Companies that run virtual machines, databases and backups on their own premises need a two-processor rack server that works day and night and can be repaired quickly. We plan 200,000 a year for the middle of the market: cost matters, but not ahead of uptime.

It takes air from the cold aisle in front and blows it out behind. Technicians change drives and supplies while it runs, and slide it out on its rails for other work. The front needs a slim optical drive, USB and a display port; the rear needs five network ports, USB, video and serial.

| Need | Target or interface |
|---|---|
| Rack | 19-inch, 2U: front at most 482.6 x 88.1 mm, screws 465.1 apart, opening 450 |
| Our slide rails | 6.5 mm thick a side, up to 55 above the underside, starting 50 behind the front face; slots for 5 mm necks and 8 mm heads, 34 up, at 70, 299, 548 and 666 back |
| Length, handles included | at most 800 mm |
| Mass with drives | at most 22 kg |
| Processors | two, 85 W each |
| Memory | 256 GB in 32 GB modules, room for 512 GB |
| Drives | at least eight, 2.5-inch, 15 mm thick |
| Expansion | at least two full-height PCIe cards, 25 W each |
| Supplies | two of our 800 W, 12 V units, 68 x 40 x 186 mm; either carries everything |
| Cooling | 35 °C inlet, one fan stopped: processors at most 85 °C, air rise at most 25 K |
| Service | cover and fans come out without tools |
| Standards | EN 55032 class A, IEC 62368-1 |

## Design

**What the brief adds up to**

- Power as delivered: processors 2 x 85, ten drives 10 x 7, eight modules 8 x 5, six fans 6 x 20, chipset 15, storage controller 10 and optical drive 4 make 429 W. I allow about 60 W for regulators, network and ports: 490 W, or 490 / 12 = 41 A.
- Power when full: 16 more modules (80 W) and three cards (75 W) bring it to 645 W, or 54 A.
- Air: I plan for 28 l/s. At 35 °C it carries 0.028 x 1.15 x 1005 = 32 W per kelvin. That is a 15 K rise as delivered and 20 K when full, before the supplies' own losses, which the cooling test must include.
- Weight: at 22 kg, with only one stud a side carrying, each takes 108 N.

**1. Use the rack opening above the rails**

The rails leave 450 - 13 = 437 mm between them. The tray's walls are therefore 436 mm apart outside up to 60.5 mm, then step out. The cover is 446.4 mm wide. Straight walls at their upper width of 444 mm would leave 3 mm a side for a 6.5 mm rail. The 87.3 mm height fits 2U, because rivets are set flush and box screws sit in dimples.

**2. Stand the drives up**

Eight carriers stand at 16.5 mm pitch in one 137.5 mm wide box. Laid flat, the same box would take one column of five at most (5 x 16.5 = 82.5 of 85.3 mm inside). Two more drives lie flat in the left box, under the optical drive and ports. The middle box is a vented blank with 306 holes of 5.5 x 2.7 mm, or 4,540 mm². If it alone fed the fans, air would pass at 6.2 m/s.

**3. Put the fans between drives and processors**

Six 60 mm fans at 65 mm pitch span the chassis. On the rear wall they would take 390 of about 436 mm and leave no room for ports. An 80 mm fan on the same 9 mm seat would reach 89 mm, above the cover. Each fan is rated 65 CFM (31 l/s) in free air, so five need give under a fifth of that each. Nothing shuts off a stopped fan's opening, so back-flow must be tested.

Each fan box has a guard moulded into both openings, because with the cover off a finger could reach a running rotor through a plain 56 mm hole. The slots are 3.8 mm wide, and the blades turn 7 mm behind the front guard's face. Each guard leaves about 1,390 mm² open. With five fans running, 5.6 l/s passes it at 4 m/s, and 0.5 x 1.15 x 4² = 9 Pa is little beside the fan's 700 Pa at most. The cooling test must still include this drag.

**4. Give each processor its own air**

The processors stand side by side. In line, the rear one would breathe the other's heat: with a quarter of the air through the sink, 85 / (32 / 4) = 11 K warmer. Six memory slots stand on each side of each processor, 24 in all, at 9.3 mm pitch.

Each sink has a nickel-plated copper base and 43 aluminium fins, 82 x 52 mm: 43 x 2 x 82 x 52 = 0.37 m². Four springs aim at about 750 N on the processor, to be tested. They pull against a 2.5 mm steel plate under the board, insulated by film.

A clear baffle closes the space above the front part of the sinks and modules. Its deck is 3.3 mm over the fins, and three troughs come down to 3 mm over the modules, so air is turned down into the memory instead of passing high above it.

**5. Lay the cards flat and the supplies side by side**

A full-height bracket is 120 mm long and cannot stand in 2U. A riser turns three slots on their side, 20.32 mm apart. The supplies sit low at the left rear and plug straight into the system board. Stacked, the upper one would plug in 40 mm higher and need another board. Vents above the supplies stay open.

**6. Make the drive lever do the plugging**

A button frees the carrier's lever, and a spring starts it outward. On closing, the lever's lug enters a window in the cage and pushes the drive home. The lug reaches 8 mm from the hinge, so its last 30° move the drive 8 x sin 30° = 4 mm. The finger end is at least 47 mm from the hinge, a ratio of about 6:1. Opening only frees the lug; the hand unplugs the drive.

A 0.2 mm spring-steel shield behind each front presses on its neighbours or the cage, so that together they form an earthed screen. The frame and lever are 30% glass-filled PBT, for stiff hinges in thin walls.

**7. Let the cover slide, then lift**

Six studs in the cover ride 30° ramp slots in the tray. After 5 mm along the ramp, about 4.3 mm rearward, the cover lifts off. Screws would need a tool, and thumb screws on top would break the 88.1 mm limit. A lever in a zinc pocket, flush with the top, hooks a post on the fan cage.

Low dimples earth the cover's seams: every 48 mm down the sides and every 40 mm across the front and rear, but with 80 mm at the middle.

**8. Carry weight on the rails, hold position at the ears**

Eight headed steel studs carry the server. At 108 N, the 3 mm riveted tail sees 108 / 7.07 = 15 MPa in shear and, with the load at the end of the 2 mm neck, 108 x 2 / 2.65 = 81 MPa in bending. The 1 mm wall around it has still to be load-tested. A 1.5 mm steel bracket at each end bears on the rack post. A plastic ear covers it and keeps an M5 screw captive.

The server must be freed before its cover can come off, so a screw that needs a driver would miss the service target. This one has a knurled head, 9.5 mm across, that stands 12 mm out in front of the ear. Finger and thumb pressing with 40 N, at a friction of 0.5, turn it with 40 x 0.5 x 9.5 = 190 Nmm. At a torque factor of 0.2 that clamps with 190 / (0.2 x 5) = 190 N. The thread holds the server against a forward pull while the rails carry the weight; whether the screw stays tight in the fans' vibration must be tried. The head has no recess for a driver, so it is only ever tightened by hand, and undoing takes less than tightening.

**How each family is made at 200,000 a year**

- **Chassis, cages, cover, brackets:** progressive dies, mostly 1 mm galvanised sheet with 1 mm inside bends. Ribs, dimples and tapped collars are struck in the same dies. The drive cages' butt seams are laser welded.
- **Visible faces:** the same process in plain steel, then paint, with the earthing areas masked.
- **Carrier parts, ears, fan boxes, baffle:** injection moulding in flame-retardant grades. This asks for draft, fairly even walls and few slides.
- **Cover latch pocket:** zinc die casting, with side pins for the hinge.
- **Studs and guide pins:** cold heading.
- **Carrier shields and springs:** shields stamped from spring strip, springs wound from wire.
- **Sinks:** blanked copper bases with soldered zipper fins; sawn extrusions for the two small ones.
- **Boards:** etched, placed and reflowed.
- **Bought:** drives, fans, supplies, processors, memory, connectors, screws, rivets and spring pins.

**Order of assembly**

1. Set studs, pins and standoffs in the tray; rivet on the ear brackets.
2. Fit the control strip, its board and the information tag, then the dividers.
3. Rivet in the supply cage, rear wall and roof.
4. Slide in the drive cages with their backplanes, and the optical drive; fit the faces and ears.
5. Lower in the system board with its back plates already on.
6. Add processors, sinks, memory, storage controller, rear covers and riser; lay the cables.
7. Drop in the fan cage, fans and baffle.
8. Close the cover; push in the carriers and supplies.

**Check against the brief**

| Target | Verdict |
|---|---|
| Rack | Met: 482.6 x 87.3 mm, screws 465.1 apart, body 446.4 wide. The front's width is at its limit, so its tolerance may only run downward |
| Rails | Met: 7 mm free a side for 6.5 mm rails; studs at the given places |
| Length | Met: 731 mm from rack screw to supply latch |
| Mass | To be tested: estimated at 18 kg |
| Processors | Met: two |
| Memory | Met: 24 slots, 768 GB |
| Drives | Met: ten |
| Expansion | Met: three slots, 25 W each in the power budget |
| Supplies | Met: 54 A when full, against 67 A from one |
| Cooling | To be tested, with the guards in place and each fan stopped in turn |
| Service | To be tested: the grip on the rack screws. They, the cover lever and the fan latches are all made to work by hand |
| Standards | To be tested |
| Ports | Met: optical drive, four USB and a display port in front; five network, two USB, video and serial behind |
| Cost | Not shown: parts, tools and assembly have yet to be priced |

**Trade-offs and open points**

- The 80 mm gap between earthing dimples is the first place to look if emissions fail. Dimples 20 mm either side of the middle would then halve it.
- The baffle only rests in its notches, and air pressure may lift it until its front meets the latch pocket and its rear the cover. This one I leave open: the baffle needs upright ribs that the closed cover holds down, before the cooling test.
- Changing a fan means sliding the server out and taking off the cover, which disturbs the air path. How long it may run like that is still to be measured.
- The key on the flat carriers is fixed and works no switch.
- The boards' outlines, holes and main parts are settled; their fast signal routing is still to be done.

To the buyer: I will not release the model that follows until two things are tried.

- The grip on the knurled rack screws, with other servers close above and below. If it is too small, the length limit leaves 800 - 731 = 69 mm for longer heads.
- The fan guards, both for keeping fingers off the rotors and for their drag in the cooling test.

design.py (build123d, millimetres) builds the pieces and their assembly, and ends with product, the parts list, where each made piece names the folder of its shop programs. Its other words: bodies: what moves as one, the first standing still; joins: how the copies of a body hold; joints: a tree, each at 0 in the pose drawn; stops: copies that meet at the end of a range; springs: their two ends; cables: drawn only; order: each copy with the way it comes from, and how far; show: about six seconds of the product at work; stands: false if it is held, hung or bolted down; mounted: what a wall, door or bench holds; part_of: the larger machine; limbs: a latch, tab or flap that bends as part of its piece; yearly: how many are made in a year; spec: the ratings, loads, sizes and flows of such a product. Part 1 of 3:

FILE: design.py
"""2U dual-socket rack server. The front face is y = 0, the underside z = 0."""
from math import cos, radians, sin

from build123d import *


# ---- Chassis
T, BEND = 1, 1  # galvanised sheet and its inside radius
HEIGHT, DEPTH, REAR = 87.3, 693, 680
CEILING = HEIGHT - T
WALL, BAND, STEP_Z = 218, 222, 60.5  # the walls step out above the rails
RIM, SKIRT_Z, ROOF_END, PLAY = CEILING - BEND, 73, 111, 0.2
LAP_Z = CEILING - PLAY
SIDES = (-1, 1)
LEFT, RIGHT, FRONT, BACK, DOWN, UP = (-1, 0, 0), (1, 0, 0), (0, -1, 0), (0, 1, 0), (0, 0, -1), (0, 0, 1)
BOX_PITCH, FACE_W, FACE_DEPTH = 137.5, 134.4, 14
MEDIA_X, BLANK_X, CAGE_X = BOX_X = [-149.25 + i * BOX_PITCH for i in range(3)]
DIVIDER_X = [x + BOX_PITCH / 2 for x in BOX_X]
DIVIDERS = [(x, s) for x in DIVIDER_X for s in SIDES][:-1]
DIVIDER_L, FLANGE, RIVET_Y = 106, 12, (8, 53, 98)
RIVET_D, RIVET_HEAD, STANDOFF_HOLE, M3_CLEAR = 3, 4.2, 4.2, 3.4
DIMPLE, FACE_DIMPLE, RIB_H, RIB_X, BOX_SCREW_X, FACE_SCREW_Y = 1, 1.2, 3, 44, 33, 8
STUD_NECK, TIGHT = 5, 0.09  # TIGHT: the interference of a press fit
RAIL_STUD_Y, RAIL_STUD_Z = (70, 299, 548, 666), 34
COVER_STUD_Y, COVER_STUD_Z, RAMP = (135, 400, 610), 80, 30  # ramp slots
CONTACT_X, CONTACT_Y, CONTACT_Z, CONTACT_D = [40 * i for i in range(-5, 6) if i], range(155, 640, 48), 75.5, 2  # under the cover's rim
COVER_WAY = (0, cos(radians(RAMP)), sin(radians(RAMP)))
LATCH_Y, LATCH_W, LATCH_PIVOT, POST_Y, POST_Z = (238.5, 320), 16, (316, 84.1), 246, 74
LATCH_T, LATCH_FLOOR, FINGER_WELL, POST_TAB_W = 2.6, 80, (247, 269), 16
VENT, VENT_PITCH = (5.5, 2.7), (6.95, 3.85)
REAR_VENT, REAR_VENT_PITCH = (4.2, 2.7), (5.3, 3.8)

# ---- Ears: rack 19, 2U, screws 465.1 apart
EAR_X, EAR_IN, EAR_FACE, EAR_FRONT, EAR_BACK, BRACKET_T = 241.3, 215.5, 221, -17, 9.5, 1.5
RACK_X, RACK_Z, EAR_SCREW_Z, EAR_WEB = 232.55, 21.4, (50, 65.9), -5
GUIDE_GAP, GUIDE_T = 12.2, 1.6  # two ribs keep the undone rack screw in line
WELL_X, WELL_TOP = (223, 239.3), 39  # room for fingers round the rack screw
KNOB_D, KNOB_FRONT, COLLAR_D, COLLAR_H = 9.5, -29, 11.5, 3.7  # the rack screw's knurled head, and the collar that keeps it captive

# ---- Control strip and media bay
STRIP_X, STRIP_LEG, PORT_X, CONTROL_X = (DIVIDER_X[2] + PLAY, 215.9), 48, 207.5, 204
CONTROL_USB_Z, SWITCH_Z, LAMP_Z = (14.5, 32.5), (51.5, 76), (60.5, 67)
TAG_W, TAG_Z, TAG_TRAVEL = 4.8, (8.5, 45), 43
OPTICAL, OPTICAL_Z, OPTICAL_BEZEL, OPTICAL_SCREWS = (128, 127, 9.5), 67, 11.5, [(30, 71.8), (90, 71.8)]
MEDIA_BOARD_Z, MEDIA_USB_X, USB, DISPLAY = 49, 42, (14.5, 7), (17.5, 6.5)

# ---- Drive carriers; z runs from the button to the pivot
BAY_PITCH, BAY_H, CARRIER_W, CARRIER_H, CAGE_Z, FLAT_CAGE_Z = 16.5, 75.6, 16, 75, 4.7, 25.5
DRIVE, DRIVE_END = (15, 100.45, 69.85), 115.5  # 2.5-inch drive, M3 side holes at 14 and 90.6
DRIVE_HOLES = [(3 - DRIVE[0] / 2, DRIVE_END - y) for y in (14, 90.6)]
RAIL_T, RAIL_EDGE, RAIL_END, NOSE, BULKHEAD = 2.5, 4.5, 110, -2, (10.5, 12)
LEVER_PIVOT, LEVER_OPEN, LEVER_TIP, LEVER_BACK, RING_Z, RING_D = (3, 69), 46, 14.8, NOSE + 2.5, 27.8, 9
BUTTON_PIVOT, BUTTON_PRESS, BUTTON_W, BUTTON_Z, COIL_Z = (8.3, 18.6), 15, 10.2, (5, 14.3), 9.5
CARRIER_LIFT, LUG_W, GLUE = (BAY_H - CARRIER_H) / 2, 8, 0.1  # GLUE: the play of a glued seat
FLAT_SHIFT = 7  # the flat carriers have a key below the button
PIN_D, SHIELD_T, SHIELD_PEG, PIPE_Y, DRAFT = 2, 0.2, 67.5, 12.6, 0.6
SPRING_WIRE, SPRING_R, SPRING_X, SPRING_LEGS, SPRING_ANGLES = 0.5, 1.6, (-2.8, -5.8), (9, 8.65), (4.1, 45)
BACKPLANE_Y, BACKPLANE_T, TAB_Z, TAB_W = 119.5, 2, 5.5, 9
SOCKET_AT = (3.5 - DRIVE[0] / 2, CARRIER_H / 2 - 4.8)  # SFF-8223: 3.5 over the drive's base, 4.8 off its middle toward the power contacts

# ---- Fans: 60 x 38, holes 50 apart
FAN_X = [65 * (i - 2.5) for i in range(6)]
FAN, FAN_L, FAN_HOLE, FAN_Y, FAN_Z, FAN_PLUG_X = 60, 38, 25, 203, 39, 25.5
FAN_CAGE_X, FAN_CAGE_Y, FAN_CAGE_Z, FAN_WINDOW = 198, (172, 236), (8, 83), (31.3, 23)
FAN_PEGS, WALL_PIN_Y, WALL_PIN_Z = [(11, -5), (11, 5)], (172, 224), 54
BLOCK_SCREW_Y, BLOCK_SCREW_Z, CAGE_PIVOT, CAGE_LEVER_OPEN = (165, 243), 22, (224, 76), 95
BAFFLE_Y, BAFFLE_Z, BAFFLE_LOW, BAFFLE_TAB_Y = (238, 337), 73.5, 43, (262, 325)

# ---- System board and what stands on it
BOARD_Z, BOARD_T, CARD_T = 4, 2.4, 1.6
DECK = BOARD_Z + BOARD_T
BOARD_OUTLINE = [(-209, 176), (209, 176), (209, 550), (116, 550), (116, 678), (-66, 678), (-66, 492), (-209, 492)]
BOARD_SCREWS = [(x, FAN_Y) for x in (-195, -65, 65, 195)] + [(s * 103, 246) for s in SIDES] + [
    (-200, 405), (200, 405), (-88, 443), (-200, 450), (202, 542), (17.5, 527), (48, 630), (-57, 640)]
CPU_X, CPU_Y, CPU, SOCKET_H, SINK, SINK_SCREW = (-103, 103), 344, (56.5, 76, 4), 4, (78, 108, 3.8), (30, 47)  # LGA3647
BACK_PLATE, FILM_T, SINK_POST, SINK_POST_D, SINK_SHOULDER = (80, 110, 2.5), 0.2, 10, 7.1, 20
SINK_Z, BACK_PLATE_Z = DECK + SOCKET_H + CPU[2], BOARD_Z - FILM_T - BACK_PLATE[2]
SINK_SCREW_Z = BACK_PLATE_Z + SINK_POST + SINK_SHOULDER
SINK_SPRING_L = round(SINK_SCREW_Z - SINK_Z - SINK[2], 1)
FIN_T, FIN_PITCH, FINS, FIN_L, FIN_H = 0.3, 1.8, 43, 82, 52
DIMM_Y, DIMM_SEAT, DIMM = 318, 2.4, (1.27, 133.35, 31.25)  # DDR4, 288 contacts
BLACK_SLOT_X, WHITE_SLOT_X = ([x + s * (52 + 9.3 * i) for x in CPU_X for s in SIDES for i in range(k, 6, 2)] for k in (0, 1))
DIMM_X = [x for i, x in enumerate(WHITE_SLOT_X) if i % 3]
CONTROLLER_Z, CONTROLLER_CHIP, MEZZANINE = DECK + 14, (9.5, 446), (18, 492)
CONTROLLER_OUTLINE = [(-38, 393), (52, 393), (52, 404), (74, 404), (74, 506), (-38, 506)]
GRIP_SCREWS, CONTROLLER_SCREWS = [(-30, 399), (42, 399)], [(-30, 497), (66, 497)]
CHIPSET, CHIP_H, CHIP_SINK_H = (140.5, 487), 2.5, 15
CONTROLLER_SINK, CHIPSET_SINK = (75, 57, 17.5, 17.5), (51, 55, 17.5, 21)  # width, length, and the push pins from the middle
BOARD_SAS, CONTROLLER_SAS = [(176, 522), (196, 522), (196, 462)], [(65, 419), (65, 440)]
POWER_HEADERS, PANEL_HEADERS = [(-180, 425), (185, 425)], [(-150, 425), (160, 425), (-57, 600), (-138, 425)]
LAN_X, VGA_X, REAR_USB_X, RJ45, SERIAL = [-16, -1.5, 13, 27.5, 48], -43, 105, (14, 13.4), (-91, 55)
VGA, JACK_X, JACK_THREAD = (VGA_X, DECK + RJ45[1] / 2), 12.5, (2.84, 0.635)  # D-sub shell E, 4-40 UNC

# ---- Riser: PCIe, slots 20.32 apart
SLOT_Z = [34.2 + 20.32 * i for i in range(3)]
SLOT_TAB_X, SLOT_T, SLOT_SCREW_Y, SLOT_X = 203, 0.8, 685.5, (92, 194)
RISER_WALL, RISER_X, RISER_TOP, RISER_SLOT_Y, RISER_FINGERS = 87, 91, 85, 545, 140
RISER_SLOT_X, PCIE_Y, CARD_DROP = (RISER_X + CARD_T / 2, -45), 590, 6
RISER_SCREWS, RISER_POST, RISER_POST_Z, RISER_TONGUE = [(y, z) for y in (478, 535) for z in (32, 76)], (98, 652), 61.4, (640, 660)
LOM, RISER_BLANK_X = (160, 13), 5

PSU_X, PSU, PSU_PITCH, PSU_Z, PSU_CARD_Z = (-105.5, -175.5), (68, 186, 40), 70, T + RIB_H, 7
PSU_FRONT, PSU_ROOF, PSU_HOOK_Y, PSU_HOOK_Z, PSU_RELEASE = REAR - PSU[1], 46.4, (-14, -8), (29, 36), 3
PSU_MID = sum(PSU_X) / 2
PSU_RIVET_Y, INLET = (507, 571, 635), (-20, 14.6)


def spots(points, way):
    """Fastener seats: each a point, and the way its head faces."""
    return [(Vector(p), Vector(way)) for p in points]


def both_walls(x, places, inward=False):
    return [(Vector(s * x, y, z), Vector(-s if inward else s, 0, 0)) for s in SIDES for y, z in places]


def deeper(seats, depth):
    return [(p - way * depth, way) for p, way in seats]


def far_side(seats, depth):
    return [(p - way * depth, -way) for p, way in seats]


def box_screws(boxes, ys, z, way, apart=BOX_SCREW_X):
    return spots([(x + s * apart, y, z) for x in boxes for y in ys for s in SIDES], way)


# ---- Fastener seats
DIVIDER_TOP = spots([(x + s * FLANGE / 2, y, HEIGHT) for x, s in DIVIDERS for y in RIVET_Y], UP)
DIVIDER_FOOT = spots([(x + s * FLANGE / 2, y, 0) for x, s in DIVIDERS for y in RIVET_Y[::2]], DOWN)
STRIP_TOP = spots([(x, y, HEIGHT) for x in (200.5, 211.5) for y in RIVET_Y], UP)
STRIP_FOOT = spots([(205, y, 0) for y in (8, 38)], DOWN)
ROOF_SIDE = both_walls(BAND + T, [(y, 79) for y in (20, 98)])
REAR_FOOT = spots([(x, REAR - 7, 0) for x in (-50, 75, 200)], DOWN)
REAR_SIDE = both_walls(WALL, [(REAR - 7, z) for z in (14, 50)])
PSU_FOOT = spots([(PSU_MID + s * (PSU_PITCH - 6), y, 0) for s in SIDES for y in PSU_RIVET_Y[::2]], DOWN)
PARTITION_FOOT = spots([(PSU_MID + 6, y, 0) for y in PSU_RIVET_Y[::2]], DOWN)
PARTITION_TOP = spots([(PSU_MID + 6, y, PSU_ROOF) for y in PSU_RIVET_Y], UP)
EAR_RIVETS = both_walls(WALL + BRACKET_T, [(20, 14), (20, 50), (38, 32)])
LATCH_RIVETS = spots([(-7, LATCH_Y[0] - 6, HEIGHT), (7, LATCH_Y[1] + 6, HEIGHT)], UP)
RAIL_STUDS = both_walls(WALL, [(y, RAIL_STUD_Z) for y in RAIL_STUD_Y])
COVER_STUDS = both_walls(BAND + PLAY, [(y, COVER_STUD_Z) for y in COVER_STUD_Y], inward=True)
WALL_PINS = both_walls(WALL - T, [(y, WALL_PIN_Z) for y in WALL_PIN_Y], inward=True)
LATCH_POST = spots([(0, POST_Y, POST_Z)], UP)
FACE_TOP = box_screws(BOX_X[:2], [FACE_SCREW_Y], HEIGHT - FACE_DIMPLE, UP)
FACE_FOOT = box_screws(BOX_X[:2], [FACE_SCREW_Y], FACE_DIMPLE, DOWN)
SHELF_TOP = box_screws([MEDIA_X], (23, 81), HEIGHT - DIMPLE, UP)
CAGE_TOP = box_screws([CAGE_X], (FACE_SCREW_Y, 100), HEIGHT - DIMPLE, UP)
FLAT_CAGE_FOOT = box_screws([MEDIA_X], (30, 90), DIMPLE, DOWN, 25)
MEDIA_SCREWS = box_screws([MEDIA_X], [22], MEDIA_BOARD_Z + CARD_T, UP, 25)
CONTROL_SCREWS = spots([(CONTROL_X - CARD_T, 32, z) for z in (12, 50)], LEFT)
BOARD_POSTS = spots([(x, y, 0) for x, y in BOARD_SCREWS + GRIP_SCREWS + CONTROLLER_SCREWS + [RISER_POST]], UP)
BLANK_SCREWS = spots([(x, REAR + T, z) for x, z in ((-54, 44), (64, 44))], BACK)
LOM_SCREWS = spots([(LOM[0] + s * 36, REAR + T, LOM[1]) for s in SIDES], BACK)
RISER_REAR = spots([(76, REAR - SLOT_T, z) for z in (35, 68)], BACK)
JACK_POSTS = spots([(x + s * JACK_X, REAR, z) for x, z in (SERIAL, VGA) for s in SIDES], BACK)
SLOT_SCREWS = spots([(SLOT_TAB_X + SLOT_T, SLOT_SCREW_Y, z) for z in SLOT_Z], RIGHT)
BLOCK_SCREWS = both_walls(FAN_CAGE_X + 2, [(y, BLOCK_SCREW_Z) for y in BLOCK_SCREW_Y])
SINK_SCREWS = [(sx * SINK_SCREW[0], sy * SINK_SCREW[1]) for sx in SIDES for sy in SIDES]

# Carrier frames: upright in the right box, and laid flat with the pivot to the left in the media bay
CAGE_AT = Location((CAGE_X, 0, CAGE_Z))
FLAT_CAGE_AT = Location((MEDIA_X + BAY_H / 2, 0, FLAT_CAGE_Z), (0, -90, 0))
CAGES = [(CAGE_AT, 8), (FLAT_CAGE_AT, 2)]


def bay_x(bays):
    return [(i - (bays - 1) / 2) * BAY_PITCH for i in range(bays)]


def backplane_screws(bays):
    return [(x, z) for x in [(i - bays / 2) * BAY_PITCH for i in range(1, bays, 2)] for z in (TAB_Z, BAY_H - TAB_Z)]


def push_pins(sink, at=(0, 0)):
    return [(at[0] + sx * sink[2], at[1] + sy * sink[3]) for sx in SIDES for sy in SIDES]


BAYS = [at * Pos(x, 0, CARRIER_LIFT) for at, bays in CAGES for x in bay_x(bays)]
SHIFTS = [0] * 8 + [FLAT_SHIFT] * 2


# ================================================================ Sketches and features
def poly(*corners, r=0):
    face = Face(Wire.make_polygon(corners))
    return face.fillet_2d(r, face.vertices()) if r else face


def rect(u0, u1, v0, v1, r=0):
    return poly((u0, v0), (u1, v0), (u1, v1), (u0, v1), r=r)


def oblong(u, v, w, h, r=0):
    return rect(u - w / 2, u + w / 2, v - h / 2, v + h / 2, r)


def disc(u, v, d):
    return Face(Wire.make_circle(d / 2, Plane((u, v, 0))))


def grid(u, v, count, size, pitch):
    return [oblong(u + (i - (count[0] - 1) / 2) * pitch[0], v + (j - (count[1] - 1) / 2) * pitch[1], *size)
            for i in range(count[0]) for j in range(count[1])]


def d_shell(u, v, w, h):
    return poly((u - w / 2, v + h / 2), (u - w / 2 + 1.4, v - h / 2), (u + w / 2 - 1.4, v - h / 2), (u + w / 2, v + h / 2), r=2)


def seat(point, way):
    return Location(Plane(Vector(point), z_dir=Vector(way)))


def pad(axis, start, end, *sketch, draft=0, mode=Mode.ADD):
    """Extrudes a sketch along X (drawn in y, z), Y (x, z) or Z (x, y); draft narrows it toward the end."""
    plane = {"X": Plane.YZ.offset(start), "Y": Plane.XZ.offset(-start), "Z": Plane.XY.offset(start)}[axis]
    way = getattr(Axis, axis).direction * (end - start)
    solids = [Solid.extrude(plane * face, way) for face in sketch]
    if draft:
        solids = [s.draft([f for f in s.faces() if abs(f.normal_at().dot(way)) < 1e-4], Plane(plane.origin, z_dir=way), draft) for s in solids]
    add(solids, mode=mode)


def cut(axis, start, end, *sketch, draft=0):
    pad(axis, start, end, *sketch, draft=draft, mode=Mode.SUBTRACT)


def pad_both(axis, half, *sketch):
    """Drafted both ways from a parting in the middle."""
    for side in SIDES:
        pad(axis, 0, side * half, *sketch, draft=DRAFT)


def holes(seats, d, depth=T):
    add([seat(p, -way) * Solid.make_cylinder(d / 2, depth) for p, way in seats], mode=Mode.SUBTRACT)


def turned(*profile):
    """Revolves a profile of (radius, z) about the z axis."""
    revolve(Plane.XZ * poly(*profile), Axis.Z)


def bent(axis, start, end, *path, t=T, r=BEND):
    """Bent sheet: one face follows the path, and the metal lies to its left."""
    points = [Vector(p) for p in path]
    lefts = [Vector(0, 0, 1).cross(b - a).normalized() for a, b in zip(points, points[1:])]
    inner = [p + (m + n) * t / (1 + m.dot(n)) for p, m, n in zip(points, lefts[:1] + lefts, lefts + lefts[-1:])]
    section = poly(*points, *inner[::-1])
    for i in range(1, len(points) - 1):
        radii = (r + t, r) if lefts[i - 1].cross(lefts[i]).Z > 0 else (r, r + t)
        for corner, radius in zip((points[i], inner[i]), radii):
            section = section.fillet_2d(radius, [section.vertices().sort_by_distance(corner)[0]])
    pad(axis, start, end, section)


FORMS = []  # the forms struck in the sheet piece being built, for its die: seat, the way it rises, tool


def countersinks(seats, t=T):
    holes(seats, RIVET_D, t)
    add([seat(p, -way) * Solid.make_cone(RIVET_HEAD / 2, RIVET_D / 2, (RIVET_HEAD - RIVET_D) / 2) for p, way in seats], mode=Mode.SUBTRACT)
    FORMS.extend((p, way, {"form": "countersink", "d": RIVET_HEAD, "hole": RIVET_D}) for p, way in seats)


def collars(seats, h=1):
    """M3 tapped collars behind the screws' seats."""
    add([seat(p, -way) * Solid.make_cylinder((3 + T) / 2, T + h) for p, way in seats])
    holes(seats, 3, T + h)
    FORMS.extend((p, -way, {"form": "extrude", "tap": 3, "h": h}) for p, way in seats)


def dimples(seats, h=DIMPLE, d=6):
    """Round embosses that sink the screws' seats into the sheet."""
    for depth, mode in ((h - T, Mode.ADD), (h, Mode.SUBTRACT)):
        add([seat(p + way * depth, -way) * Solid.make_cone(d / 2 + h, d / 2, h) for p, way in seats], mode=mode)
    holes(seats, M3_CLEAR)
    FORMS.extend((p + way * h, -way, {"form": "emboss", "d": d, "h": h, "hole": M3_CLEAR}) for p, way in seats)


def contacts(seats):
    """Low embosses that earth the cover's rim, against radio leakage."""
    for depth, mode in ((0, Mode.ADD), (T, Mode.SUBTRACT)):
        add([seat(p - way * depth, way) * Solid.make_cone(CONTACT_D / 2 + PLAY, CONTACT_D / 2, PLAY) for p, way in seats], mode=mode)
    FORMS.extend((p - way * T, way, {"form": "emboss", "d": CONTACT_D, "h": PLAY}) for p, way in seats)


def ribs(centres, z, length, width, h):
    """Embossed ribs along y on a level sheet whose underside is z."""
    for base, mode in ((z + T, Mode.ADD), (z, Mode.SUBTRACT)):
        pad("Z", base, base + h, *[oblong(x, y, width + 2 * h, length + 2 * h, 2 + h) for x, y in centres], draft=45, mode=mode)
    FORMS.extend((Vector(x, y, z), Vector(UP), {"form": "emboss", "l": length, "w": width, "r": 2, "h": h}) for x, y in centres)


def bridges(xs, y, z, way, length, width, h):
    """Bridge lances along y that stand h off the sheet's face at z, up (1) or down (-1)."""
    cut("Z", z - way * T, z, *[oblong(x, y, width, length) for x in xs])
    face = [(y - length / 2, z), (y - length / 2 + h, z + way * h), (y + length / 2 - h, z + way * h), (y + length / 2, z)]
    for x in xs:
        pad("X", x - width / 2, x + width / 2, poly(*face, *[(u, v - way * T) for u, v in face[::-1]]))
    FORMS.extend((Vector(x, y, z), Vector(0, 0, way), {"form": "bridge", "l": length, "w": width, "h": h}) for x in xs)


def handed(part, side):
    return part if side > 0 else part.mirror(Plane.YZ)


def local(seats, frame):
    """Seats seen from a piece that stands at frame."""
    return [((frame.inverse() * Pos(p)).position, (frame.inverse() * Pos(frame.position + way)).position) for p, way in seats]


def in_box(seats, x):
    return [(p - Vector(x, 0, 0), way) for p, way in seats if abs(p.X - x) < BOX_PITCH / 2]

# ================================================================ Chassis
def make_tray():
    with BuildPart() as tray:
        wall = [(WALL, 0), (WALL, STEP_Z), (BAND, STEP_Z + BAND - WALL), (BAND, RIM)]
        bent("Y", 0, DEPTH, *[(-x, z) for x, z in wall[::-1]], *wall)
        ramp = STUD_NECK + 0.6
        slots = [Pos(y, COVER_STUD_Z) * Rot(0, 0, RAMP) * rect(-ramp / 2, 25, -ramp / 2, ramp / 2, 2.7) for y in COVER_STUD_Y]
        cut("X", -BAND, BAND, rect(REAR + T, DEPTH, 0, 67), *slots, *[rect(y + 1.5, y + 9, RIM - 2, RIM) for y in COVER_STUD_Y],
            *[oblong(y, RIM, 12.4, 2 * (RIM - BAFFLE_Z)) for y in BAFFLE_TAB_Y])
        cut("X", WALL - T, BAND, rect(SLOT_SCREW_Y - 3.5, DEPTH, 60, SLOT_Z[2] + 3.5), rect(RISER_TONGUE[0] - PLAY, RISER_TONGUE[1] + PLAY, RISER_TOP - T, RIM),
            *grid(627, 18.5, (9, 8), (5, 2), (6.6, 3.6)), *grid(615, 69.9, (10, 2), (5, 1.6), (6.6, 3.2)))
        ribs([(x + s * RIB_X, 74) for x in BOX_X for s in SIDES], 0, 104, 8, CAGE_Z - 2 * T)
        ribs([(x, PSU_FRONT + PSU[1] / 2) for x in PSU_X], 0, 160, 26, RIB_H)
        dimples(FACE_FOOT, FACE_DIMPLE)
        dimples(FLAT_CAGE_FOOT)
        contacts(both_walls(BAND, [(y, CONTACT_Z) for y in CONTACT_Y]))
        countersinks(DIVIDER_FOOT + STRIP_FOOT + REAR_FOOT + REAR_SIDE + PSU_FOOT + PARTITION_FOOT
                     + far_side(ROOF_SIDE, 2 * T) + far_side(EAR_RIVETS, T + BRACKET_T) + far_side(RAIL_STUDS + WALL_PINS, T))
        holes(far_side(BOARD_POSTS, 0) + far_side(CONTROL_SCREWS, WALL - CONTROL_X + CARD_T), STANDOFF_HOLE)
    return tray.part


def make_roof():
    with BuildPart() as roof:
        bent("Y", 0, ROOF_END, (BAND + T, SKIRT_Z), (BAND + T, HEIGHT), (-BAND - T, HEIGHT), (-BAND - T, SKIRT_Z))
        cut("Z", CEILING, HEIGHT, *[rect(s * 6, s * 217, ROOF_END - 6, ROOF_END) for s in SIDES])
        for span in ((-215, -8), (8, 215)):  # laps under the cover
            bent("X", *span, (ROOF_END - 6, CEILING), (ROOF_END - 3.5, CEILING), (ROOF_END - 0.5, LAP_Z - T), (ROOF_END + 8, LAP_Z - T))
        contacts(spots([(x, ROOF_END + 4.5, LAP_Z) for x in CONTACT_X], UP))
        dimples(FACE_TOP, FACE_DIMPLE)
        dimples(SHELF_TOP + CAGE_TOP)
        countersinks(DIVIDER_TOP + STRIP_TOP + ROOF_SIDE)
    return roof.part


def make_divider():
    with BuildPart() as divider:
        bent("Y", -DIVIDER_L / 2, DIVIDER_L / 2, (FLANGE, CEILING), (0, CEILING), (0, T), (FLANGE, T))
        countersinks(spots([(FLANGE / 2, y - DIVIDER_L / 2, CEILING - T) for y in RIVET_Y], DOWN)
                     + spots([(FLANGE / 2, y - DIVIDER_L / 2, 2 * T) for y in RIVET_Y[::2]], UP))
    return divider.part


def make_rear_wall():
    inside, foot_x = WALL - T, PSU_MID + PSU_PITCH + 4
    with BuildPart() as wall:
        pad("Y", REAR - T, REAR, poly((-215, 3), (215, 3), (215, 60), (216.8, 62), (220.8, 66), (220.8, 82), (-220.8, 82), (-220.8, 66),
            (-216.8, 62), (-215, 60)))
        bent("X", foot_x, 213, (REAR - 13, T), (REAR, T), (REAR, 6))
        bent("X", -220.8, 220.8, (DEPTH, LAP_Z), (REAR - T, LAP_Z), (REAR - T, 80))
        contacts(spots([(x, REAR + 7, LAP_Z) for x in CONTACT_X], UP))
        bent("Z", 5, 58, (inside, REAR - 13), (inside, REAR), (200, REAR))
        bent("Z", 5, 58, (-200, REAR), (-inside, REAR), (-inside, REAR - 13))
        port_z = DECK + RJ45[1] / 2
        cut("Y", REAR - T, REAR, oblong(PSU_MID, 0, 2 * PSU_PITCH - T, 2 * (PSU_ROOF - 2 * T)), oblong(RISER_BLANK_X, SLOT_Z[1], 104, 54, 1),
            rect(LAN_X[0] - 7.5, LAN_X[3] + 7.5, DECK - 0.3, DECK + RJ45[1] + 0.3), oblong(LAN_X[4], port_z, RJ45[0] + 0.6, RJ45[1] + 0.6),
            oblong(REAR_USB_X, DECK + USB[1], USB[0] + 0.6, 2 * USB[1] + 0.6), d_shell(*VGA, 18.4, 9.8), d_shell(*SERIAL, 18.4, 9.8), oblong(*LOM, 56, 11, 1),
            *[rect(*SLOT_X, z - 6.3, z + 6.3, 1) for z in SLOT_Z], rect(SLOT_TAB_X - 2, 212.5, 25, 82),
            *grid(-86.5, SLOT_Z[2], (7, 3), REAR_VENT, REAR_VENT_PITCH), *grid(-161.5, SLOT_Z[2], (13, 3), REAR_VENT, REAR_VENT_PITCH),
            *grid(-161.5, 56, (13, 2), REAR_VENT, REAR_VENT_PITCH))
        bent("Z", 27, 80, (SLOT_TAB_X - 5, REAR - T), (SLOT_TAB_X, REAR - T), (SLOT_TAB_X, SLOT_SCREW_Y + 3.5))  # ledge for the PCIe brackets
        countersinks(far_side(REAR_FOOT + REAR_SIDE, 2 * T))
        collars(deeper(BLANK_SCREWS + LOM_SCREWS, T) + deeper(SLOT_SCREWS, SLOT_T))
        dimples(RISER_REAR, SLOT_T, 7)
        holes(JACK_POSTS, M3_CLEAR)
    return wall.part


def hook_window():
    return rect(REAR + PSU_HOOK_Y[0] - 1, REAR + PSU_HOOK_Y[1] + PLAY, PSU_Z + PSU_HOOK_Z[0] - 1, PSU_Z + PSU_HOOK_Z[1] + 0.5)


def make_supply_cage():
    x0, x1 = PSU_MID - PSU_PITCH - T / 2, PSU_MID + PSU_PITCH + T / 2
    with BuildPart() as cage:
        bent("Y", PSU_FRONT, REAR - T - PLAY, (x1 - FLANGE, T), (x1, T), (x1, PSU_ROOF), (x0, PSU_ROOF), (x0, T), (x0 + FLANGE, T))
        cut("X", x0, x0 + T, hook_window())
        cut("Z", PSU_ROOF - T, PSU_ROOF, *[oblong(x + 8, 652, 42, 17, 1) for x in PSU_X])
        ribs([(PSU_X[1] + 5, y) for y in (584, 630)], PSU_ROOF - T, 14, 50, 1)
        countersinks(PARTITION_TOP + far_side(PSU_FOOT, 2 * T))
    return cage.part


def make_supply_partition():
    x = PSU_MID - T / 2
    with BuildPart() as partition:
        bent("Y", PSU_FRONT, REAR - T - PLAY, (x + FLANGE, PSU_ROOF - T), (x, PSU_ROOF - T), (x, T), (x + FLANGE, T))
        cut("X", x, x + T, hook_window())
        countersinks(far_side(PARTITION_TOP + PARTITION_FOOT, 2 * T))
    return partition.part


def make_cover():
    x = BAND + PLAY + T
    with BuildPart() as cover:
        bent("Y", ROOF_END + PLAY, DEPTH, (x, SKIRT_Z), (x, HEIGHT), (-x, HEIGHT), (-x, SKIRT_Z))
        cut("Z", CEILING, HEIGHT, rect(-LATCH_W / 2, LATCH_W / 2, *LATCH_Y, 1))
        countersinks(LATCH_RIVETS + far_side(COVER_STUDS, T))
    return cover.part


def make_latch_housing():
    (y0, y1), half, floor = LATCH_Y, LATCH_W / 2, LATCH_FLOOR
    with BuildPart() as housing:
        pad("Z", CEILING - 1.5, CEILING, rect(-12, 12, y0 - 10.5, y1 + 10.5, 3))
        pad("Z", CEILING - 1.5, floor - 1.5, rect(-half - 1.6, half + 1.6, y0 - 1.6, y1 + 1.6, 2), draft=1)
        cut("Z", CEILING, floor, rect(-half, half, y0, y1, 1), draft=2)
        cut("Z", floor, floor - 1.5, rect(-4.5, 4.5, y0 + 0.3, POST_Y + 4), draft=2)
        cut("X", -12, 12, disc(*LATCH_PIVOT, PIN_D))
        countersinks(far_side(LATCH_RIVETS, T + 1.5), 1.5)
    return housing.part


def finger_well(mode=Mode.ADD):
    pad("Z", HEIGHT - LATCH_T, HEIGHT, rect(-5, 5, *FINGER_WELL, 3), mode=mode)


def make_latch_lever():
    (y, z), half, claw = LATCH_PIVOT, LATCH_W / 2 - 0.5, POST_Y - STUD_NECK / 2 - PLAY
    with BuildPart() as lever:
        pad_both("X", half, poly((LATCH_Y[0] + 2, HEIGHT - LATCH_T), (y - 3, HEIGHT - LATCH_T), (y - 1.5, z - 2.8), (y + 1.5, z - 2.8), (y + 3, z - 1),
            (y + 3, HEIGHT + 1), (LATCH_Y[0] + 2, HEIGHT + 1)))
        cut("X", -half, half, poly((LATCH_Y[0], HEIGHT), (y + 1.4, HEIGHT), (y + 4, z + 0.6), (y + 4, HEIGHT + 2), (LATCH_Y[0], HEIGHT + 2)))
        finger_well(Mode.SUBTRACT)
        spine = FINGER_WELL[1] + 8
        pad_both("X", 1.5, poly((spine, LATCH_FLOOR), (spine + 6, LATCH_FLOOR), (y - 2, z - 1), (y - 2, HEIGHT - 1.5), (spine, HEIGHT - 1.5)))
        pad_both("X", half - 0.2, rect(claw - 2.6, claw - 0.2, LATCH_FLOOR, HEIGHT - 1))  # foot
        pad_both("X", 3, poly((claw - 2.8, 76.5), (claw - 1.8, 76.5), (claw, 79), (claw, HEIGHT - 1), (claw - 2.8, HEIGHT - 1)))
        cut("X", -half, half, disc(y, z, PIN_D))
    return lever.part


RIVETED_TAIL = [(0, -T), (RIVET_HEAD / 2, -T), (RIVET_D / 2, (RIVET_HEAD - RIVET_D) / 2 - T)]  # peened flush into its countersink
SPOOL_STUD = [(RIVET_D / 2, 0), (STUD_NECK / 2, 0), (STUD_NECK / 2, 2), (4, 2), (4, 3), (3.7, 3.3), (0, 3.3)]
GUIDE_PIN = SPOOL_STUD[:2] + [(STUD_NECK / 2, 6.3), (1.8, 7), (0, 7)]


def make_stud(profile, tail=RIVETED_TAIL):
    with BuildPart() as stud:
        turned(*tail, *profile)
    return stud.part


# ================================================================ Front
def make_ear_bracket(side):
    back = EAR_BACK + BRACKET_T
    with BuildPart() as bracket:
        pad("Y", EAR_BACK, back, rect(BAND + T + 0.5, EAR_X - 0.5, 1, HEIGHT - 1, 1.5))
        bent("Z", 6, 58, (WALL, 45), (WALL, EAR_BACK), (RACK_X, EAR_BACK), t=BRACKET_T, r=BRACKET_T)
        cut("Y", EAR_BACK, back, disc(RACK_X, RACK_Z, 6.5), *[disc(RACK_X, z, M3_CLEAR) for z in EAR_SCREW_Z])
        countersinks([s for s in EAR_RIVETS if s[0].X > 0], BRACKET_T)
    FORMS[:] = [(Vector(side * p.X, p.Y, p.Z), way * side, tool) for p, way, tool in FORMS]
    return handed(bracket.part, side)


def make_ear(side):
    clear, wall = BAND + T + 0.4, 2
    with BuildPart() as ear:
        pad("Y", EAR_BACK, EAR_FRONT, rect(EAR_IN, EAR_X, 0, HEIGHT, 1.5), draft=DRAFT)
        cut("Z", 0, HEIGHT, poly((EAR_IN, EAR_FRONT + 7), (EAR_IN, EAR_FRONT), (EAR_FACE, EAR_FRONT)))
        cut("Y", EAR_BACK, 0, rect(EAR_IN - 1, clear, -1, HEIGHT + 1), draft=DRAFT)
        cut("Y", 0, -9.5, rect(EAR_IN + wall, WELL_X[0] - 1.6, wall, HEIGHT - wall, 0.8), draft=DRAFT)
        cut("Y", 0, -13.5, rect(EAR_FACE - 0.8, clear - 0.3, WELL_TOP + 1.6, HEIGHT - wall - 0.5, 0.6), draft=DRAFT)
        cut("Y", EAR_BACK, EAR_FRONT + wall, rect(clear + 1.6, EAR_X - wall, WELL_TOP + wall, HEIGHT - wall, 0.8), draft=DRAFT)
        cut("Y", EAR_BACK, EAR_WEB, rect(clear + 1.6, EAR_X - wall - 0.4, wall + 0.4, WELL_TOP - 0.4, 0.8), draft=DRAFT)
        pad("Y", EAR_WEB, EAR_BACK, *[oblong(RACK_X, RACK_Z + s * (GUIDE_GAP + GUIDE_T) / 2, 16, GUIDE_T) for s in SIDES], draft=DRAFT)
        cut("Y", EAR_FRONT, EAR_WEB - wall, rect(*WELL_X, wall, WELL_TOP), draft=DRAFT)
        cut("Y", EAR_WEB - wall, EAR_WEB, disc(RACK_X, RACK_Z, KNOB_D + 2 * PLAY))  # lets the screw's head out and holds its collar back
        pad("Y", EAR_FRONT + wall, EAR_BACK, *[disc(RACK_X, z, 6.6) for z in EAR_SCREW_Z], draft=DRAFT)
        cut("Y", EAR_BACK, EAR_FRONT + 3, *[disc(RACK_X, z, 2.35) for z in EAR_SCREW_Z], draft=DRAFT)
    return handed(ear.part, side)


def box_face():
    top, foot = CEILING - FACE_DIMPLE, T + FACE_DIMPLE
    bent("X", -FACE_W / 2, FACE_W / 2, (FACE_DEPTH, top), (0, top), (0, foot), (FACE_DEPTH, foot))
    collars(deeper(in_box(FACE_TOP + FACE_FOOT, BLANK_X), T))


def make_vented_blank():
    with BuildPart() as blank:
        box_face()
        cut("Y", 0, T, *grid(0, HEIGHT / 2, (17, 18), VENT, VENT_PITCH))
    return blank.part


def make_media_face():
    port_z = MEDIA_BOARD_Z + CARD_T
    with BuildPart() as face:
        box_face()
        cut("Y", 0, T, oblong(0, OPTICAL_Z + OPTICAL[2] / 2, OPTICAL[0] + 0.8, OPTICAL_BEZEL + 0.8), oblong(0, FLAT_CAGE_Z, BAY_H + 2.6, 2 * BAY_PITCH + 2.6, 1),
            oblong(0, port_z + DISPLAY[1] / 2, DISPLAY[0] + 0.6, DISPLAY[1] + 0.6, 0.5),
            *[oblong(s * MEDIA_USB_X, port_z + USB[1] / 2, USB[0] + 0.6, USB[1] + 0.6, 0.5) for s in SIDES],
            *[hole for s in SIDES for hole in grid(s * 55, FLAT_CAGE_Z + 0.5, (3, 9), VENT, VENT_PITCH)])
    return face.part


def make_optical_shelf():
    x, top, foot = OPTICAL[0] / 2 + T, OPTICAL_Z + 11.3, OPTICAL_Z - T
    with BuildPart() as shelf:
        bent("Y", 16, 112, (-26, top), (-x - PLAY, top), (-x - PLAY, foot), (x, foot), (x, top), (26, top), r=0.8)
        holes(far_side(in_box(SHELF_TOP, MEDIA_X), HEIGHT - DIMPLE - top + T), STANDOFF_HOLE)
        cut("X", x - T, x, *[disc(y, z, 2.4) for y, z in OPTICAL_SCREWS])
    return shelf.part


def make_control_strip():
    with BuildPart() as strip:
        bent("X", *STRIP_X, (DIVIDER_L - 2, CEILING), (0, CEILING), (0, T), (STRIP_LEG + T, T), (STRIP_LEG + T, TAG_Z[1] + 5))
        cut("Y", 0, STRIP_LEG + T, rect(STRIP_X[0], STRIP_X[0] + TAG_W + 0.3, TAG_Z[0] - PLAY, TAG_Z[1] + PLAY))
        cut("Y", 0, T, *grid(198.8, 64.5, (1, 7), (2.6, 2.6), (0, 4.1)), *[disc(PORT_X, z, 3.4) for z in LAMP_Z],
            *[oblong(PORT_X, z, 5.4, 5.4, 0.5) for z in SWITCH_Z], *[oblong(PORT_X, z, USB[1] + 0.6, USB[0] + 0.6, 0.5) for z in CONTROL_USB_Z])
        countersinks(far_side(STRIP_TOP + STRIP_FOOT, 2 * T))
    return strip.part


def make_tag():
    z0, z1 = TAG_Z
    with BuildPart() as tag:
        pad("X", 0, TAG_W, poly((-3, z0), (96, z0), (96, z1), (STRIP_LEG, z1), (STRIP_LEG, z1 + 2.5), (T + TAG_TRAVEL, z1 + 2.5),
            (T + TAG_TRAVEL, z1), (-3, z1)), draft=DRAFT)
        cut("X", TAG_W, 1.5, rect(-1.5, 94.5, z0 + 1.5, z1 - 1.5, 0.8), draft=1)
    return tag.part

def drive_cage(bays):
    """A wrapped sleeve with guides, a window for each lever's lug, and tabs for the backplane."""
    x, tangent = bays * BAY_PITCH / 2 + T, BACKPLANE_Y - T - BEND
    bent("Y", 0, tangent, (x, BAY_H / 2 + 0.1), (x, BAY_H + T), (-x, BAY_H + T), (-x, -T), (x, -T), (x, BAY_H / 2 - 0.1))
    cut("Z", BAY_H, BAY_H + T, *[rect(u - LUG_W / 2 - 0.5, u + LUG_W / 2 + 0.5, LEVER_PIVOT[0] + 0.8, 12, 0.5) for u in bay_x(bays)])
    for z, way in ((0, 1), (BAY_H, -1)):
        bridges([u + RAIL_EDGE + 2 for u in bay_x(bays)[:-1]], 56, z, way, 76, 3.6, 1.8)
    for u, _ in backplane_screws(bays)[::2]:
        bent("X", u - TAB_W / 2, u + TAB_W / 2, (tangent - 2, -T), (BACKPLANE_Y, -T), (BACKPLANE_Y, TAB_Z + 4))
        bent("X", u - TAB_W / 2, u + TAB_W / 2, (BACKPLANE_Y, BAY_H - TAB_Z - 4), (BACKPLANE_Y, BAY_H + T), (tangent - 2, BAY_H + T))
    collars(spots([(u, BACKPLANE_Y, z) for u, z in backplane_screws(bays)], BACK))


def make_drive_cage():
    with BuildPart() as cage:
        drive_cage(8)
        holes(local(deeper(CAGE_TOP, 5), CAGE_AT), STANDOFF_HOLE)
    return cage.part

def make_flat_cage():
    with BuildPart() as cage:
        drive_cage(2)
        holes(local(deeper(FLAT_CAGE_FOOT, 7) + deeper(MEDIA_SCREWS, CARD_T + 6), FLAT_CAGE_AT), STANDOFF_HOLE)
    return cage.part


def make_bay_trim():
    """The strip over the eight carriers; it lies over the cage's two front standoffs."""
    top = CEILING - DIMPLE - CAGE_Z - BAY_H - T
    with BuildPart() as trim:
        pad("Z", top - 1.5, top, rect(-67, 67, 0, 13))
        pad("Z", top - 1.5, 0, rect(-67, 67, 0, 2), *[rect(s * BOX_SCREW_X - 3.8, s * BOX_SCREW_X + 3.8, 4, 12) for s in SIDES])
        cut("Z", 0, top, *[disc(s * BOX_SCREW_X, FACE_SCREW_Y, STANDOFF_HOLE + 0.2) for s in SIDES])
        cut("Z", top - 1, top, *[oblong(x, 0, 11, 1.6) for x in bay_x(8)])
    return trim.part


# ================================================================ Drive carrier
def bulkhead_windows(shift):
    return [(-5.5, 5.5, shift + 25, 43), (-5.5, 5.5, 45, 61)]


def bezel_pocket(shift, mode=Mode.ADD):
    """The room of the button and, above it, of the lever."""
    edge = [(5.5, shift + 2.7), (5.5, shift + LEVER_TIP - 1.5), (6.9, shift + LEVER_TIP - 0.3), (6.9, CARRIER_H + 1)]
    pad("Y", NOSE, BULKHEAD[0], poly(*edge, *[(-x, z) for x, z in edge[::-1]]), *([oblong(0, 5, 11, 6)] if shift else []), draft=DRAFT, mode=mode)


def make_carrier_frame(shift=0):
    half, top, back = CARRIER_W / 2, CARRIER_H, BULKHEAD[1]
    with BuildPart() as frame:
        pad_both("X", half, poly((NOSE - 1, 0), (RAIL_END, 0), (RAIL_END, RAIL_T), (back, RAIL_T), (back, top - RAIL_T), (RAIL_END, top - RAIL_T),
            (RAIL_END, top), (NOSE - 1, top)))
        pad("Y", NOSE, RAIL_END, rect(-half, half, 0, top, 1.2), mode=Mode.INTERSECT)
        cut("X", RAIL_EDGE, half, rect(back + 3, RAIL_END, 0, top))
        cut("X", -half, half, rect(NOSE, 0, shift + 17.5, top), disc(*LEVER_PIVOT, PIN_D + 0.3), disc(BUTTON_PIVOT[0], BUTTON_PIVOT[1] + shift, PIN_D))
        bezel_pocket(shift, Mode.SUBTRACT)
        cut("Y", *BULKHEAD, *[rect(*window) for window in bulkhead_windows(shift)])
        cut("Z", 19, top - RAIL_T - 0.5, *[poly((s * half, back - 0.6), (s * half, back), (s * (half - 0.6), back)) for s in SIDES])
        pad("Y", BULKHEAD[0], BULKHEAD[0] - 2, disc(0, shift + COIL_Z, 2.6))
        pad("X", -LUG_W / 2, LUG_W / 2, poly((BULKHEAD[0], 72.7), (8.2, 68.45), (BULKHEAD[0], 68.45)))  # the open lever's lug lies on this
        pad("Y", back - 1, back + 2.9, disc(0, SHIELD_PEG, 2.5))  # the shield bites on it, and the drive traps it there
        cut("Z", 0, top, *[disc(x, y, 3.2) for x, y in DRIVE_HOLES])
        for face, way in ((0, 1), (top, -1)):
            cut("Z", face, face + way * 1.1, *[disc(x, y, 5.3) for x, y in DRIVE_HOLES])
        cut("Z", 0, 1.55, rect(0, 2, PIPE_Y, RAIL_END))  # light pipe's groove
        cut("Z", 0, RAIL_T, rect(0, 2, PIPE_Y, PIPE_Y + 2))
    return frame.part


def lens_windows(grow=0):
    """A dot, and the lit quarter of the activity ring; the ring's dark part is solid"""
    ring = disc(0, 0, RING_D - 0.6 + grow) - disc(0, 0, RING_D - 3 - grow)
    return [disc(0, 0, 3.4 + grow), (ring & rect(-grow / 2, RING_D, -grow / 2, RING_D)).face()]


def make_carrier_lever(shift=0):
    (y, z), tip, back = LEVER_PIVOT, LEVER_TIP + shift, LEVER_BACK
    wide, neck, ring = 6.6, 3.6, RING_Z + shift
    edge = [(wide, tip), (wide, ring + 7), (neck, ring + 10.5), (neck, 61), (wide, 64.5), (wide, 74)]
    with BuildPart() as lever:
        pad("Y", NOSE, back, poly(*edge, *[(-u, v) for u, v in edge[::-1]]))
        pad_both("X", 2, poly((0, ring + 6), (2.5, ring + 6), (5, 62), (y + 3.6, z), (y + 3.6, z + 3), (0, z + 3)))  # spine
        pad_both("X", LUG_W / 2, poly((0, z + 2.3), (y + 4.3, z + 2.3), (y + 2.5, z + 8), (y + 1, z + 8), (y + 1, 74), (0, 74)))  # lug
        pad_both("X", 2.8, poly((0, shift + 20.8), (3, shift + 20.8), (3, shift + 18), (3.6, shift + 18), (4.8, shift + 19.6), (4.8, shift + 22.6),
            (0, shift + 22.6)))  # catch
        cut("X", -wide, wide, poly((NOSE, 72), (NOSE + 1.8, 74), (NOSE, 74)), disc(y, z, PIN_D),
            oblong(NOSE, shift + 17.5, 0.8, 0.6))
        cut("Y", NOSE, NOSE + 0.3, disc(0, ring, RING_D))
        cut("Y", NOSE, back, *[Pos(0, ring) * window for window in lens_windows()])
    return lever.part


def make_carrier_button():
    """A rocker: pressing its face draws the hook down from the lever's catch."""
    (y, z), (z0, z1) = BUTTON_PIVOT, BUTTON_Z
    with BuildPart() as button:
        pad_both("X", BUTTON_W / 2, poly((NOSE, z0), (0, z0), (0, z1 - 1.8), (2.8, z1 - 1.8), (y - 0.5, z - 2.6), (y + 1.7, z - 1.7),
            (BULKHEAD[0] - 0.1, z), (BULKHEAD[0], z + 4), (y + 0.5, z + 4),
            (y - 2, z + 1), (y - 2.4, z - 1.4), (2.8, z1 + 1), (2.8, z + 0.4), (2.1, z + 0.4), (1, z - 1), (1, z1), (NOSE, z1)))
        pad("Y", -0.5, 1.5, disc(0, COIL_Z, 2.6))
        cut("X", -BUTTON_W, BUTTON_W, disc(y, z, PIN_D + 0.3))
    return button.part


def make_carrier_key():
    with BuildPart() as key:
        pad("Y", NOSE, NOSE + 2.5, oblong(0, 5, 11 - GLUE, 6 - GLUE), draft=DRAFT)
        pad("Y", NOSE + 2.5, BULKHEAD[0], disc(0, 5, 3), draft=DRAFT)
        cut("Y", NOSE, NOSE + 0.4, disc(0, 5, 3.5))
    return key.part


def make_carrier_lens():
    with BuildPart() as lens:
        pad("Y", LEVER_BACK, LEVER_BACK + 1.2, disc(0, 0, RING_D + 0.4))
        pad("Y", LEVER_BACK, NOSE + 0.3, *lens_windows(-GLUE))
    return lens.part


def make_light_pipe(shift=0):
    """Takes the backplane's lamp to the ring; its 45-degree facets turn the light."""
    y, top = PIPE_Y, RING_Z + shift + 1
    with BuildPart() as pipe:
        pad("X", GLUE / 2, 2 - GLUE / 2, poly((y + 1.5, 0.05), (BACKPLANE_Y - 2, 0.05), (BACKPLANE_Y - 2, 1.55), (y + 2, 1.55), (y + 2, top - 2), (y, top), (y, 1.55)))
    return pipe.part


def make_carrier_shield():
    x, back = BAY_PITCH / 2, BULKHEAD[1] + SHIELD_T
    with BuildPart() as shield:
        bent("Z", 21, 71, (x, 2.5), (x, back), (-x, back), (-x, 2.5), t=SHIELD_T, r=4 * SHIELD_T)
        cut("X", -x, x, *[rect(2.5, 9.5, z - 0.6, z + 0.6) for z in range(26, 70, 5)])  # earthing fingers
        cut("Y", BULKHEAD[1], back, disc(0, SHIELD_PEG, 2.5 - TIGHT), *grid(0, RING_Z + 15.75, (3, 10), (3, 2.8), (3.8, 3.5)))
    return shield.part


def spring_legs():
    """Root and tip (y, z) of the lever spring's legs: on the lever, and on the frame."""
    legs = []
    for s, angle, length in zip(SIDES, SPRING_ANGLES, SPRING_LEGS):
        a = radians(angle)
        root = Vector(LEVER_PIVOT) + Vector(s * cos(a), sin(a)) * SPRING_R
        legs.append((root, root + Vector(s * sin(a), -cos(a)) * length))
    return legs


def make_lever_spring():
    with BuildPart() as spring:
        x0, x1 = min(SPRING_X) - SPRING_WIRE / 2, max(SPRING_X) + SPRING_WIRE / 2
        pad("X", x0 - 0.02, x1 + 0.02, disc(*LEVER_PIVOT, 2 * SPRING_R + SPRING_WIRE + 0.04))
        cut("X", x0 - 1, x1 + 1, disc(*LEVER_PIVOT, 2 * SPRING_R - SPRING_WIRE - 0.04))
        for x, (root, tip) in zip(SPRING_X, spring_legs()):
            add(seat((x, root.X, root.Y), (0, tip.X - root.X, tip.Y - root.Y)) * Solid.make_cylinder(SPRING_WIRE / 2, (tip - root).length))
    return spring.part


def make_coil(outer, wire, length):
    with BuildPart() as coil:
        turned((outer / 2 - wire, 0), (outer / 2, 0), (outer / 2, length), (outer / 2 - wire, length))
    return coil.part


BUTTON_SPRING, SINK_SPRING = (4, 0.4, BULKHEAD[0]), (9, 1.8, SINK_SPRING_L)  # outer diameter, wire, fitted length


# ================================================================ Cooling
def make_fan_cage():
    (y0, y1), (z0, z1), (wx, wy), end = FAN_CAGE_Y, FAN_CAGE_Z, FAN_WINDOW, FAN_CAGE_X
    with BuildPart() as cage:
        bent("X", 2 - end, end - 2, (FAN_Y + wy, z0), (y1, z0), (y1, z1), (y0, z1), (y0, z0), (FAN_Y - wy, z0))
        pad("Z", z1 - T, z1, rect(-end, end, y0 + 4, y1 - 4))
        cut("Z", z1 - T, z1, *[oblong(x, FAN_Y, 2 * wx, 2 * wy, 0.5) for x in FAN_X])
        cut("Y", y0, y1, *[disc(x, FAN_Z + 1, 55) for x in FAN_X])
        cut("Y", y1 - T, y1, rect(-POST_TAB_W / 2 - 1.5, POST_TAB_W / 2 + 1.5, POST_Z - 16.2, POST_Z + 1))
        bent("X", -POST_TAB_W / 2, POST_TAB_W / 2, (y1 - T, POST_Z + 3), (y1 - T, POST_Z - T), (POST_Y + 4.5, POST_Z - T))
        countersinks(far_side(LATCH_POST, T))
        tab = (BLOCK_SCREW_Z - 8, BLOCK_SCREW_Z + 8)
        bent("Z", *tab, (end, y0 - 11), (end, y0 + T), (end - 4, y0 + T))
        bent("Z", *tab, (end - 4, y1 - T), (end, y1 - T), (end, y1 + 11))
        bent("Z", *tab, (4 - end, y0 + T), (-end, y0 + T), (-end, y0 - 11))
        bent("Z", *tab, (-end, y1 + 11), (-end, y1 - T), (4 - end, y1 - T))
        collars(deeper(BLOCK_SCREWS, 2))
    return cage.part


def make_cage_block(side):
    """Closes the fan cage's end and sits on the wall's two pins; cables pass under its ribs."""
    x, out, (front, rear), top = FAN_CAGE_X + 2, WALL - T - 0.6, WALL_PIN_Y, WALL_PIN_Z + STUD_NECK / 2
    with BuildPart() as block:
        pad("X", FAN_CAGE_X, x, rect(161, 246.5, 10, 84.5, 1))
        pad("X", x, out, poly((front - 4.6, 30), (front - 2.6, 30), (front - 2.6, top), (front + 2.6, top), (front + 2.6, 48), (front + 4.6, 48),
            (front + 4.6, top + 2), (front - 2.6, top + 2), (front - 2.6, 82), (front - 4.6, 82)),
            poly((rear + 3, 30), (rear + 5, 30), (rear + 5, top + 2), (rear - 2, top + 2), (rear - 2, top), (rear + 3, top)),
            poly((244, 30), (246, 30), (246, 84), (232.9, 84), (232.9, 74), (234.9, 74), (234.9, 82), (244, 82)), draft=DRAFT)
        cut("X", FAN_CAGE_X, x, disc(*CAGE_PIVOT, 4.1), *[disc(y, BLOCK_SCREW_Z, M3_CLEAR) for y in BLOCK_SCREW_Y])
    return handed(block.part, side)


def make_cage_lever(side):
    (y, z), x, under = CAGE_PIVOT, FAN_CAGE_X + 12, WALL_PIN_Z - STUD_NECK / 2 - PLAY
    with BuildPart() as lever:
        pad("X", x, x + 2.8, poly((180, 83), (180, 79), (y - 14, 70), (y - 11, under - 5), (y + 2, under - 4), (y + 2, under), (y - 4.5, under),
            (y - 4.5, z - 7), (y + 2, z - 6), (y + 5.5, z - 2), (y + 4, 83)))
        for end in (FAN_CAGE_X + 2.5, WALL - 2):
            pad("X", x, end, rect(156, y + 4, 82, 84.2), draft=DRAFT)
        pad("X", x, FAN_CAGE_X + 2, disc(y, z, 7.4), draft=DRAFT)
        cut("X", FAN_CAGE_X + 2, x, disc(y, z, 2.35), draft=DRAFT)
    return handed(lever.part, side)


def guard_slots():
    """The slots between a fan guard's rings and eight spokes; its solid middle lies over the hub."""
    sector = poly((1.45, 0.6), (FAN, 0.6), (FAN, FAN - 0.85))
    slots = [((disc(0, 0, 2 * (r + 3.8)) - disc(0, 0, 2 * r)) & sector).face() for r in (14, 19.1, 24.2)]
    return [Pos(0, FAN_Z) * Rot(0, 0, a) * slot for slot in slots for a in range(0, 360, 45)]
